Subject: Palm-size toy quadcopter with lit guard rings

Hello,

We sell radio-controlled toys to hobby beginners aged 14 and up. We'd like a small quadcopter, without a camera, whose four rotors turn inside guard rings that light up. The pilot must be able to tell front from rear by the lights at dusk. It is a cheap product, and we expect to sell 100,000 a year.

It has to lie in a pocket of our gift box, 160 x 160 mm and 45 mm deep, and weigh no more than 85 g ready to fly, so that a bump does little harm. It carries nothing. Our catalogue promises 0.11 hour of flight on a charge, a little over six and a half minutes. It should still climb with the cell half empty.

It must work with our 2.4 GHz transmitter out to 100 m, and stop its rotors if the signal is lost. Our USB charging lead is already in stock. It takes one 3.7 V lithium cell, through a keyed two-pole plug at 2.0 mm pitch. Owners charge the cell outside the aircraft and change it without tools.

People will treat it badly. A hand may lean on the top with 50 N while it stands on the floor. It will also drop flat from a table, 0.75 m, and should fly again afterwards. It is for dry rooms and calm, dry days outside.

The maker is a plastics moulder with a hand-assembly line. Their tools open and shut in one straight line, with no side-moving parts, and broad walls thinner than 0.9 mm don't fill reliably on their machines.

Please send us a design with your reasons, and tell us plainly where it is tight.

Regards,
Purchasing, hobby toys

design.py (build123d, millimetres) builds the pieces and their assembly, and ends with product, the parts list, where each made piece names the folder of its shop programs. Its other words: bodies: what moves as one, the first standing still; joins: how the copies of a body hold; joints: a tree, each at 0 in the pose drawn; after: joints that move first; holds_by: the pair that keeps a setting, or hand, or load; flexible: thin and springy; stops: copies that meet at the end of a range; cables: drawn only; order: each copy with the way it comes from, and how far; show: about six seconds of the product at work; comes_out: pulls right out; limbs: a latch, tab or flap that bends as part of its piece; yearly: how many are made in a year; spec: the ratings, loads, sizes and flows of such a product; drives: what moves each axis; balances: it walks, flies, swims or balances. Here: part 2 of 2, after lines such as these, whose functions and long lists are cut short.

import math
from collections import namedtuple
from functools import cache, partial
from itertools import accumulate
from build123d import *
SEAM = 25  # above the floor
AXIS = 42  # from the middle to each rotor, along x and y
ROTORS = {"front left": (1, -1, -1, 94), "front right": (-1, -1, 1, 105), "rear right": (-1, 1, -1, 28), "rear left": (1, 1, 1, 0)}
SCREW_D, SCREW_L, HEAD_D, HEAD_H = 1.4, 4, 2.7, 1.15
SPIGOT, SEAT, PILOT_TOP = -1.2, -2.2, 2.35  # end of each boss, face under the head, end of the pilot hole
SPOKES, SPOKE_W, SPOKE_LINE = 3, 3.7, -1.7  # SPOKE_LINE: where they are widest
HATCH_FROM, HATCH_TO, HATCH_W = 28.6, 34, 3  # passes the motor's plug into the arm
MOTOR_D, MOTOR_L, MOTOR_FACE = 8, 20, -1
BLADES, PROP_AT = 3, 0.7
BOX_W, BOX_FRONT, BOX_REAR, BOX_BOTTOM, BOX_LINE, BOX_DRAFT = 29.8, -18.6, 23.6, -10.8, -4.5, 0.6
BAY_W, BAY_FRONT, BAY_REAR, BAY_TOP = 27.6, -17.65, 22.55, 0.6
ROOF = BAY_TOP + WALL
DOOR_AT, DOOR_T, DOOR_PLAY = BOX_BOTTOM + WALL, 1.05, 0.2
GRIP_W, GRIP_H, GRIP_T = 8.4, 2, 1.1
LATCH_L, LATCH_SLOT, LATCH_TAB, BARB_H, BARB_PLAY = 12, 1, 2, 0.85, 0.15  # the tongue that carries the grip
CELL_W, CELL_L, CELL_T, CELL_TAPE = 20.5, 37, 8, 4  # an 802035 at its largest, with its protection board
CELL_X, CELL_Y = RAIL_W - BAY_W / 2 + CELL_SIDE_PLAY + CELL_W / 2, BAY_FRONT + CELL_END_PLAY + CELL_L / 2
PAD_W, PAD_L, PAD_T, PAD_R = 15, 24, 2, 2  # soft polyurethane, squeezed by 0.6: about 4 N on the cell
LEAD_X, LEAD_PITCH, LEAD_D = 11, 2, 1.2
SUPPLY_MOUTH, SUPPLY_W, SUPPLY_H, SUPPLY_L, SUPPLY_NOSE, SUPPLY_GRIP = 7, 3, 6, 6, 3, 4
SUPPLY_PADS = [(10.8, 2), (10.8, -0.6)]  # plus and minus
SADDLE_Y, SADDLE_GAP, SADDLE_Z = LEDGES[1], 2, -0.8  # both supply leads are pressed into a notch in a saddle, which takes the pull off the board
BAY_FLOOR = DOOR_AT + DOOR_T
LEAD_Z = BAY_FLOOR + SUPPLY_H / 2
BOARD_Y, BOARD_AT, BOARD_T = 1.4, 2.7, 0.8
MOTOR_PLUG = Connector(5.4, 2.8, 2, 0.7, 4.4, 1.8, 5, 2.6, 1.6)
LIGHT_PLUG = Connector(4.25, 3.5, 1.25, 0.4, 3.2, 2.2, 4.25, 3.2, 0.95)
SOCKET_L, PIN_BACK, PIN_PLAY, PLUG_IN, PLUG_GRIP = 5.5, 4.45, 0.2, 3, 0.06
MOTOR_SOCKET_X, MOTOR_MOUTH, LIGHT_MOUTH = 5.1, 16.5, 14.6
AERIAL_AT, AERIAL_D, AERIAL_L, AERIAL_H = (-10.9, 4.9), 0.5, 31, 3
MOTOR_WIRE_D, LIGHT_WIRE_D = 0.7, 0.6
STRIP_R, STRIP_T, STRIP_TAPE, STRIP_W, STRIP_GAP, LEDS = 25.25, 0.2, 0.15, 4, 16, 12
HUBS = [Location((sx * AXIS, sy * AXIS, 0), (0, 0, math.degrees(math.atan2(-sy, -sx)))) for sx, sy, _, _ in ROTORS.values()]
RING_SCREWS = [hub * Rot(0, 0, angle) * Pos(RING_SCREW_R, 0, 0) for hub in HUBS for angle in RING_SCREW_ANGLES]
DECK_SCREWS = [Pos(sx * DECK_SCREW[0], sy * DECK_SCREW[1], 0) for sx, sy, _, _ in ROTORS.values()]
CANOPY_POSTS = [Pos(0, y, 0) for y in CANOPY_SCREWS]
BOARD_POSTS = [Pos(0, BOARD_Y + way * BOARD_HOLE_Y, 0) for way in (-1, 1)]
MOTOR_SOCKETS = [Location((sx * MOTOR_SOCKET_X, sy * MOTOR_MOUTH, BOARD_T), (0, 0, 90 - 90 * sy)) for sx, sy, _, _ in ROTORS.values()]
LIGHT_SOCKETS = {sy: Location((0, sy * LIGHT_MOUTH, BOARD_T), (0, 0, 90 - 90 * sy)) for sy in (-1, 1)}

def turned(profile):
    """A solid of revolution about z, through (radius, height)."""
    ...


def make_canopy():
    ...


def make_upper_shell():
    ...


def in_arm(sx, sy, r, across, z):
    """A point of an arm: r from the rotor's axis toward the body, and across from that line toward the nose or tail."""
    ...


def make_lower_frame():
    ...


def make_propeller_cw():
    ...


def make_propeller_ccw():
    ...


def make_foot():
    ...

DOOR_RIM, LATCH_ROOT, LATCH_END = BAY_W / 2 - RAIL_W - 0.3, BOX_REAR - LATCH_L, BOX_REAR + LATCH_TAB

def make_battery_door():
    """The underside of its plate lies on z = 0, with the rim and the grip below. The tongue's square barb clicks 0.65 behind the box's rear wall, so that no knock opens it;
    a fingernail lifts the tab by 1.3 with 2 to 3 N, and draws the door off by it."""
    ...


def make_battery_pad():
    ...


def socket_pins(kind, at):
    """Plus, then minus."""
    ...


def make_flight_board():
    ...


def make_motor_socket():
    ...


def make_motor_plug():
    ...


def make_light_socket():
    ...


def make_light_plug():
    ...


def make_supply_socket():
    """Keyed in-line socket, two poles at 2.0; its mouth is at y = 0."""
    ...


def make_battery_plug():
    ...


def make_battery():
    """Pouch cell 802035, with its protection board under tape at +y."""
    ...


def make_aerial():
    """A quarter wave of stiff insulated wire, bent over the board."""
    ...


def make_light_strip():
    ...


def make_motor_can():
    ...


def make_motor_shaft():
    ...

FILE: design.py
@cache
def make_screw():
    r = SCREW_D / 2
    with BuildPart() as part:
        add(turned([(0, -SCREW_L), (0.15, -SCREW_L), (r, 1.1 - SCREW_L), (r, 0), (HEAD_D / 2, 0), (HEAD_D / 2, 0.65), (0.95, HEAD_H), (0, HEAD_H)]))
        with Locations((0, 0, HEAD_H)):
            for angle in (0, 90):
                Box(1.4, 0.35, 1.2, rotation=(0, 0, angle), mode=Mode.SUBTRACT)
    return part.part


def wire(d, colour, corners):
    """A lead through corners (z from the seam), each rounded to a little over three diameters."""
    points = [Vector(p) + Vector(0, 0, SEAM) for p in corners]
    ways = [(b - a).normalized() for a, b in zip(points, points[1:])]
    stops, radius = [(points[0], ways[0])], 3.05 * d
    for point, before, after in zip(points[1:], ways, ways[1:]):
        turn = math.radians(before.get_angle(after))
        start, inward, steps = point - before * radius * math.tan(turn / 2), (after - before * math.cos(turn)).normalized(), math.ceil(turn / 0.6)
        for a in (turn * k / steps for k in range(steps + 1)):
            stops.append((start + (before * math.sin(a) + inward * (1 - math.cos(a))) * radius, before * math.cos(a) + inward * math.sin(a)))
    stops.append((points[-1], ways[-1]))
    stops = [stop for stop, ahead in zip(stops, stops[1:]) if (ahead[0] - stop[0]).length > 0.2] + stops[-1:]
    return {"d": d, "finish": f"{colour} plastic", "through": [["frame", [round(v, 3) for v in p], [round(v, 3) for v in way]] for p, way in stops]}


def arm_wires(sx, sy, hand, motor_socket):
    """The two leads of a motor and the two of a light strip, through the arm to their plugs. Plus (red, white) goes to pin 1."""
    arm = partial(in_arm, sx, sy)
    top, over_roof, leads = BOARD_AT + BOARD_T, ROOF + 0.6, []
    cap, riser, groove = MOTOR_FACE - MOTOR_L + 0.4, (MOTOR_D + MOTOR_WIRE_D) / 2 + 0.1, SPOKE_LINE - 0.5
    back, level = sy * BOARD_Y + MOTOR_MOUTH + MOTOR_PLUG.grip_l, top + MOTOR_PLUG.h / 2
    for colour, pole in zip(("red", "blue") if hand < 0 else ("white", "black"), socket_pins(MOTOR_PLUG, motor_socket)):
        inner = abs(pole.X) < MOTOR_SOCKET_X
        t, y = (inner - 0.5) * (MOTOR_WIRE_D + 0.04), sy * (back + 2.3 + 0.8 * inner)
        pod = [arm(0.1, t, cap), arm(0.1, t, cap - 2.3), arm(riser, t, cap - 2.3), arm(riser, t, groove)]
        leads.append(wire(MOTOR_WIRE_D, colour, [*pod, arm(HATCH_FROM - 1.4, t, groove), arm(HATCH_FROM + 2.6 - t, t, over_roof), (sx * (BOX_W / 2), y, over_roof),
                                                 (sx * 10, y, over_roof), (pole.X, y, level - 0.4), (pole.X, sy * back, level)]))
    lane, back, level = back + 3.9, sy * BOARD_Y + LIGHT_MOUTH + LIGHT_PLUG.grip_l, top + LIGHT_PLUG.h / 2 + 0.3 + 0.31 * sx
    for colour, pole in zip(("red", "black"), socket_pins(LIGHT_PLUG, LIGHT_SOCKETS[sy])):
        far = pole.X * sx < 0
        y = sy * (lane + 0.65 * far)
        leads.append(wire(LIGHT_WIRE_D, colour, [arm(STRIP_R - 0.15, 4.2, 1.7 + 0.7 * far), arm(STRIP_R + 3, 4.2 + far, over_roof), (sx * (BOX_W / 2 - 0.5), y, over_roof),
                                                 (sx * 7.5, y, over_roof), (pole.X, y, level), (pole.X, sy * back, level)]))
    return leads


def supply_wires():
    """From the cell to its plug, and from the board over the saddle and round a hairpin to the socket: slack for both to be drawn out and parted by hand."""
    tab, back, front, leads = CELL_Y + (CELL_L - CELL_TAPE) / 2, SUPPLY_MOUTH - SUPPLY_L, BAY_FRONT + 1, []
    low = BAY_FLOOR + LEAD_D / 2 + 0.05
    for colour, side, (x, y) in zip(("red", "black"), (1, -1), SUPPLY_PADS):
        z, lane = LEAD_Z + side * LEAD_PITCH / 2, LEAD_X - side * LEAD_D / 2
        leads.append(wire(LEAD_D, colour, [(CELL_X + CELL_W / 2 - 1.2, tab, z), (LEAD_X, tab, z), (LEAD_X, SUPPLY_MOUTH + SUPPLY_GRIP, z)]))
        leads.append(wire(LEAD_D, colour, [(x, y, BOARD_AT + BOARD_T), (lane, y, SADDLE_Z), (lane, front, SADDLE_Z),
                                           (lane, front, low), (lane, front + 7, low), (lane, back - 4, z), (LEAD_X, back - 1, z), (LEAD_X, back, z)]))
    return leads


if __name__ == "__main__":
    air = Pos(0, 0, SEAM)
    board = air * Pos(0, BOARD_Y, BOARD_AT)
    from_below = Location((0, 0, SEAT), (180, 0, 0))
    supply = air * Pos(LEAD_X, SUPPLY_MOUTH, LEAD_Z)
    props = [(hand, air * Location((sx * AXIS, sy * AXIS, PROP_AT), (0, 0, angle))) for sx, sy, hand, angle in ROTORS.values()]
    strips = [air * hub * Location((0, 0, SPIGOT), (0, 0, STRIP_GAP / 2)) for hub in HUBS]
    assembly = Compound(children=[
        air * make_lower_frame(),  # Lower frame-1
        air * make_upper_shell(),  # Upper shell-1
        air * make_canopy(),  # Canopy-1
        *[air * hub * Pos(0, 0, MOTOR_FACE) * make_motor_can() for hub in HUBS],  # Motor can
        *[air * hub * Pos(0, 0, MOTOR_FACE) * make_motor_shaft() for hub in HUBS],  # Motor shaft
        *[at * make_propeller_cw() for hand, at in props if hand < 0],  # Propeller CW
        *[at * make_propeller_ccw() for hand, at in props if hand > 0],  # Propeller CCW
        *[hub * make_foot() for hub in HUBS],  # Foot
        *[at * make_light_strip() for at in strips[:2]],  # Blue LED strip
        *[at * make_light_strip() for at in strips[2:]],  # Green LED strip
        board * make_flight_board(),  # Flight board-1
        *[board * at * make_motor_socket() for at in MOTOR_SOCKETS],  # Motor socket
        *[board * at * make_motor_plug() for at in MOTOR_SOCKETS],  # Motor plug
        *[board * at * make_light_socket() for at in LIGHT_SOCKETS.values()],  # Light socket
        *[board * at * make_light_plug() for at in LIGHT_SOCKETS.values()],  # Light plug
        board * Pos(*AERIAL_AT, 0) * make_aerial(),  # Aerial-1
        supply * make_supply_socket(),  # Supply socket-1
        supply * make_battery_plug(),  # Battery plug-1
        air * Pos(CELL_X, CELL_Y, BAY_FLOOR) * make_battery(),  # Battery-1
        air * Pos(CELL_X, CELL_Y - CELL_TAPE / 2, BAY_TOP - PAD_T) * make_battery_pad(),  # Battery pad-1
        air * Pos(0, 0, DOOR_AT) * make_battery_door(),  # Battery door-1
        *[air * at * from_below * make_screw() for at in RING_SCREWS + DECK_SCREWS + CANOPY_POSTS],  # Screw
        *[air * at * Pos(0, 0, BOARD_AT + BOARD_T) * make_screw() for at in BOARD_POSTS],  # Screw
    ])

FOUR = range(1, 5)
PROPS = ["Propeller CW-1", "Propeller CCW-1", "Propeller CW-2", "Propeller CCW-2"]
STRIPS = ["Blue LED strip-1", "Blue LED strip-2", "Green LED strip-1", "Green LED strip-2"]
PLUGS = {f"{use} plug-{k}": f"{use} socket-{k}" for use, count in (("Motor", 4), ("Light", 2)) for k in range(1, count + 1)}
SOCKETS = list(PLUGS.values())
MOTOR = "coreless motor 8 x 20, shaft 1, 3.7 V 2 A, 45000 rpm"
MILKY = "translucent white plastic"
ABOVE, BELOW = [0, 0, 1], [0, 0, -1]
DOOR_TRAVEL, LATCH_SWING = 43, 5.5


def spin(turns, seconds, faster=()):
    """All four rotors run on, each its own way round; those named run half as fast again."""
    for name, (_, _, hand, _) in ROTORS.items():
        spun[name] += hand * 360 * turns * (1.5 if name in faster else 1)
    return {"move": dict(spun), "seconds": seconds, "steady": True}


spun = dict.fromkeys(ROTORS, 0)

product = {
    "name": "Toy quadcopter",
    "yearly": 100000,
    "pieces": {
        "Lower frame": {"folder": "lower_frame", "material": "ABS", "finish": MILKY},
        "Upper shell": {"folder": "upper_shell", "material": "ABS", "finish": "frosted clear plastic"},
        "Canopy": {"folder": "canopy", "material": "ABS", "finish": MILKY},
        "Propeller CW": {"folder": "propeller_cw", "material": "PP", "finish": "#b4b8bc plastic"},
        "Propeller CCW": {"folder": "propeller_ccw", "material": "PP", "finish": "#b4b8bc plastic"},
        "Foot": {"folder": "foot", "material": "TPE", "finish": "light grey plastic"},
        "Battery door": {"folder": "battery_door", "material": "ABS", "finish": MILKY},
        "Battery pad": {"folder": "battery_pad", "material": "foam", "finish": "black foam"},
        "Flight board": {"folder": "flight_board", "material": "FR4", "finish": "green"},
        "Motor can": {"bought": MOTOR, "material": "steel, nickel plated", "finish": "nickel", "grams": 4.66},
        "Motor shaft": {"bought": MOTOR, "material": "stainless steel", "finish": "steel", "grams": 0.18},
        "Blue LED strip": {"bought": "flexible LED strip 4 wide, 12 blue LEDs with resistors, 3.7 V 0.3 W", "material": "polyimide", "finish": "#0a64ff plastic", "grams": 0.35, "flexible": True},
        "Green LED strip": {"bought": "flexible LED strip 4 wide, 12 green LEDs with resistors, 3.7 V 0.3 W", "material": "polyimide", "finish": "#0ae03c plastic", "grams": 0.35, "flexible": True},
        "Motor socket": {"bought": "keyed wire-to-board header, 2 round pins at 2.0, 7 A", "material": "nylon, tinned brass", "finish": "white plastic", "grams": 0.13},
        "Motor plug": {"bought": "keyed crimp plug, 2 round contacts at 2.0, 7 A", "material": "nylon, tinned bronze", "finish": "white plastic", "grams": 0.08},
        "Light socket": {"bought": "wire-to-board header 53048-0210, 2 poles at 1.25, 1 A", "material": "nylon, tinned brass", "finish": "white plastic", "grams": 0.07},
        "Light plug": {"bought": "keyed crimp plug 51021-0200, 2 poles at 1.25, 1 A", "material": "nylon, tinned bronze", "finish": "white plastic", "grams": 0.03},
        "Aerial": {"bought": "aerial wire 0.5 x 31, 2.4 GHz", "material": "copper", "finish": "black plastic", "grams": 0.03},
        "Supply socket": {"bought": "keyed in-line battery socket, 2 poles at 2.0, 10 A", "material": "nylon, gilt brass", "finish": "white plastic", "grams": 0.25},
        "Battery plug": {"bought": "keyed battery plug, 2 poles at 2.0, 10 A", "material": "nylon, gilt brass", "finish": "red plastic", "grams": 0.25},
        "Battery": {"bought": "lithium polymer pouch cell 802035, 3.7 V, 500 mAh, 25 C, with protection board and thermistor", "material": "cell in aluminium foil", "finish": "aluminium", "grams": 12},
        "Screw": {"bought": "TAPPING 1.4x4"},
    },
    "bodies": {"frame": ["Lower frame-1"], **{f"{name} rotor": [f"Motor shaft-{k}", prop] for k, name, prop in zip(FOUR, ROTORS, PROPS)}, "door": ["Battery door-1"]},
    "joins": [
        *([f"Motor can-{k}", "Lower frame-1", "press"] for k in FOUR),
        *([f"Foot-{k}", other, "press"] for k in FOUR for other in (f"Motor can-{k}", "Lower frame-1")),
        *([prop, f"Motor shaft-{k}", "press"] for k, prop in zip(FOUR, PROPS)),
        *([strip, "Lower frame-1", "glue"] for strip in STRIPS),  # strips and pad are self-adhesive
        *([copy, "Flight board-1", "solder"] for copy in SOCKETS),
        *([*pair, "press"] for pair in PLUGS.items()),  # their contacts and friction locks hold them
        ["Aerial-1", "Flight board-1", "solder"],
        ["Battery plug-1", "Supply socket-1", "press"],  # its contacts hold it, and a hand parts it after each flight
        ["Battery pad-1", "Lower frame-1", "glue"],
    ],
    "joints": [
        *({"name": name, "type": "hinge", "on": "frame", "moves": f"{name} rotor", "at": [sx * AXIS, sy * AXIS, SEAM + MOTOR_FACE], "axis": ABOVE} for name, (sx, sy, _, _) in ROTORS.items()),
        {"name": "door", "type": "slide", "on": "frame", "moves": "door", "at": [0, 0, SEAM + DOOR_AT], "axis": [0, 1, 0], "range": [0, DOOR_TRAVEL],
         "comes_out": True, "after": {"latch": LATCH_SWING}, "holds_by": ["Battery door-1", "Lower frame-1"]},  # by the barb; it runs free in its rails
    ],
    "stops": [{"joint": "door", "at": 0, "between": ["Battery door-1", "Lower frame-1"]}],
    "limbs": [{"name": "latch", "of": "Battery door-1", "box": [[-GRIP_W / 2 - 0.3, LATCH_ROOT + 0.5, -GRIP_H - 1], [GRIP_W / 2 + 0.3, LATCH_END + 1, DOOR_T + BARB_H + 1]],
               "at": [0, LATCH_ROOT + 0.5, SEAM + DOOR_AT + DOOR_T / 2], "axis": [-1, 0, 0], "range": [0, LATCH_SWING]}],
    # Direct drive. At full throttle on a full cell, which sags, each motor takes 1.9 A and gives 1.4 mN m at 28,500 rpm; its propeller gives 0.29 N,
    # 1.6 times the weight in all (1.35 times on a half-empty cell). Hover takes 0.9 mN m at 22,500 rpm, for 7 minutes. The peak is the stall torque.
    "drives": [{"joint": name, "by": [f"Motor can-{k}", f"Motor shaft-{k}"], "rated": 0.0014, "peak": 0.0045, "speed": 28500 * 6} for k, name in zip(FOUR, ROTORS)],
    "balances": True,  # it flies
    # Rail VBAT: the cell, 3.7 V, 4.3 A in hover and 8.3 A at full throttle, by its 10 A plug and two 22 AWG leads to J7; U1 ramps the motors so that their sum stays under 10 A.
    # Rail +3V0: regulator U4 from VBAT, 40 mA, for controller U1, gyro and accelerometer U2 and receiver U3 (aerial AE1); R7 and R8 report the cell's voltage.
    # Motors: VBAT, 1.9 A each and 5.7 A stalled, switched low by Q1 to Q4 with diodes D1 to D4, on 7 A plugs J1 to J4; 26 AWG up the pod's slit, under the inboard spoke
    # and through the arm. U1 reads each current on a shunt, R10 to R13, and cuts a blocked motor within 20 ms. The rotors have no brakes and no encoders.
    # U1 locks the rotors when the plug goes in and after each landing, until the sticks give the start signal.
    # Light strips: VBAT, 0.08 A each, switched low by Q5; the front pair on J5, the rear pair on J6; their leads share the arms.
    "cables": [*(lead for (sx, sy, hand, _), at in zip(ROTORS.values(), MOTOR_SOCKETS) for lead in arm_wires(sx, sy, hand, at)), *supply_wires()],
    "order": [
        {"put": ["Lower frame-1"]},
        *({"put": [f"Motor can-{k}", f"Motor shaft-{k}"], "from": BELOW, "travel": 30} for k in FOUR),
        {"put": [f"Foot-{k}" for k in FOUR], "from": BELOW, "travel": 10},
        {"put": STRIPS, "from": ABOVE, "travel": 10},
        {"group": "board", "steps": [{"put": ["Flight board-1"]}, *({"put": copies, "from": ABOVE, "travel": 6} for copies in (SOCKETS[:4], SOCKETS[4:], ["Aerial-1"]))]},
        {"put": ["@board"], "from": ABOVE, "travel": 12},
        # The supply socket comes on the board's leads: it goes down through the roof, the leads are pressed into the saddle, and it is tucked back up
        {"put": ["Supply socket-1"], "from": BELOW, "travel": 14},
        {"put": ["Screw-19", "Screw-20"], "from": ABOVE, "travel": 12},
        # Each plug comes on the leads of its motor or pair of strips; the motor's goes up through the hatch in the arm
        *({"put": copies, "path": [[0, way * (PLUG_IN + 0.3), 0], [0, 0, 10]]}
          for k, way in ((1, -1), (2, 1)) for copies in ([f"Light plug-{k}"], [f"Motor plug-{2 * k - 1}", f"Motor plug-{2 * k}"])),
        {"put": ["Upper shell-1"], "from": ABOVE, "travel": 16},
        {"put": [f"Screw-{k}" for k in range(1, 17)], "from": BELOW, "travel": 25},
        {"put": ["Canopy-1"], "from": ABOVE, "travel": 16},
        {"put": ["Screw-17", "Screw-18"], "from": BELOW, "travel": 25},
        {"put": PROPS, "from": ABOVE, "travel": 10},
        {"put": ["Battery pad-1"], "from": BELOW, "travel": 14},
        # The plug comes on the cell's leads: it is joined outside the bay, and the pair tucked in
        {"put": ["Battery plug-1"], "path": [[0, SUPPLY_NOSE + 0.2, 0], [0, 0, -14]]},
        {"put": ["Battery-1"], "from": BELOW, "travel": 14},
        {"put": ["Battery door-1"], "from": [0, 1, 0], "travel": DOOR_TRAVEL + 15},
    ],
    "show": [{"light": True, "seconds": 0.8}, spin(1, 1), spin(4, 1.2), spin(4, 1, ("rear right", "rear left")), spin(4, 1, ("front left", "rear left")), spin(4, 1, ("front left", "rear right"))],
    "spec": {"size": [145, 145, 38], "grams": 68, "volts": 3.7, "watts": 14, "run_hours": 0.11,
             "loads": [{"on": "Canopy-1", "newtons": 50, "way": BELOW}]},  # a hand that leans on it
}
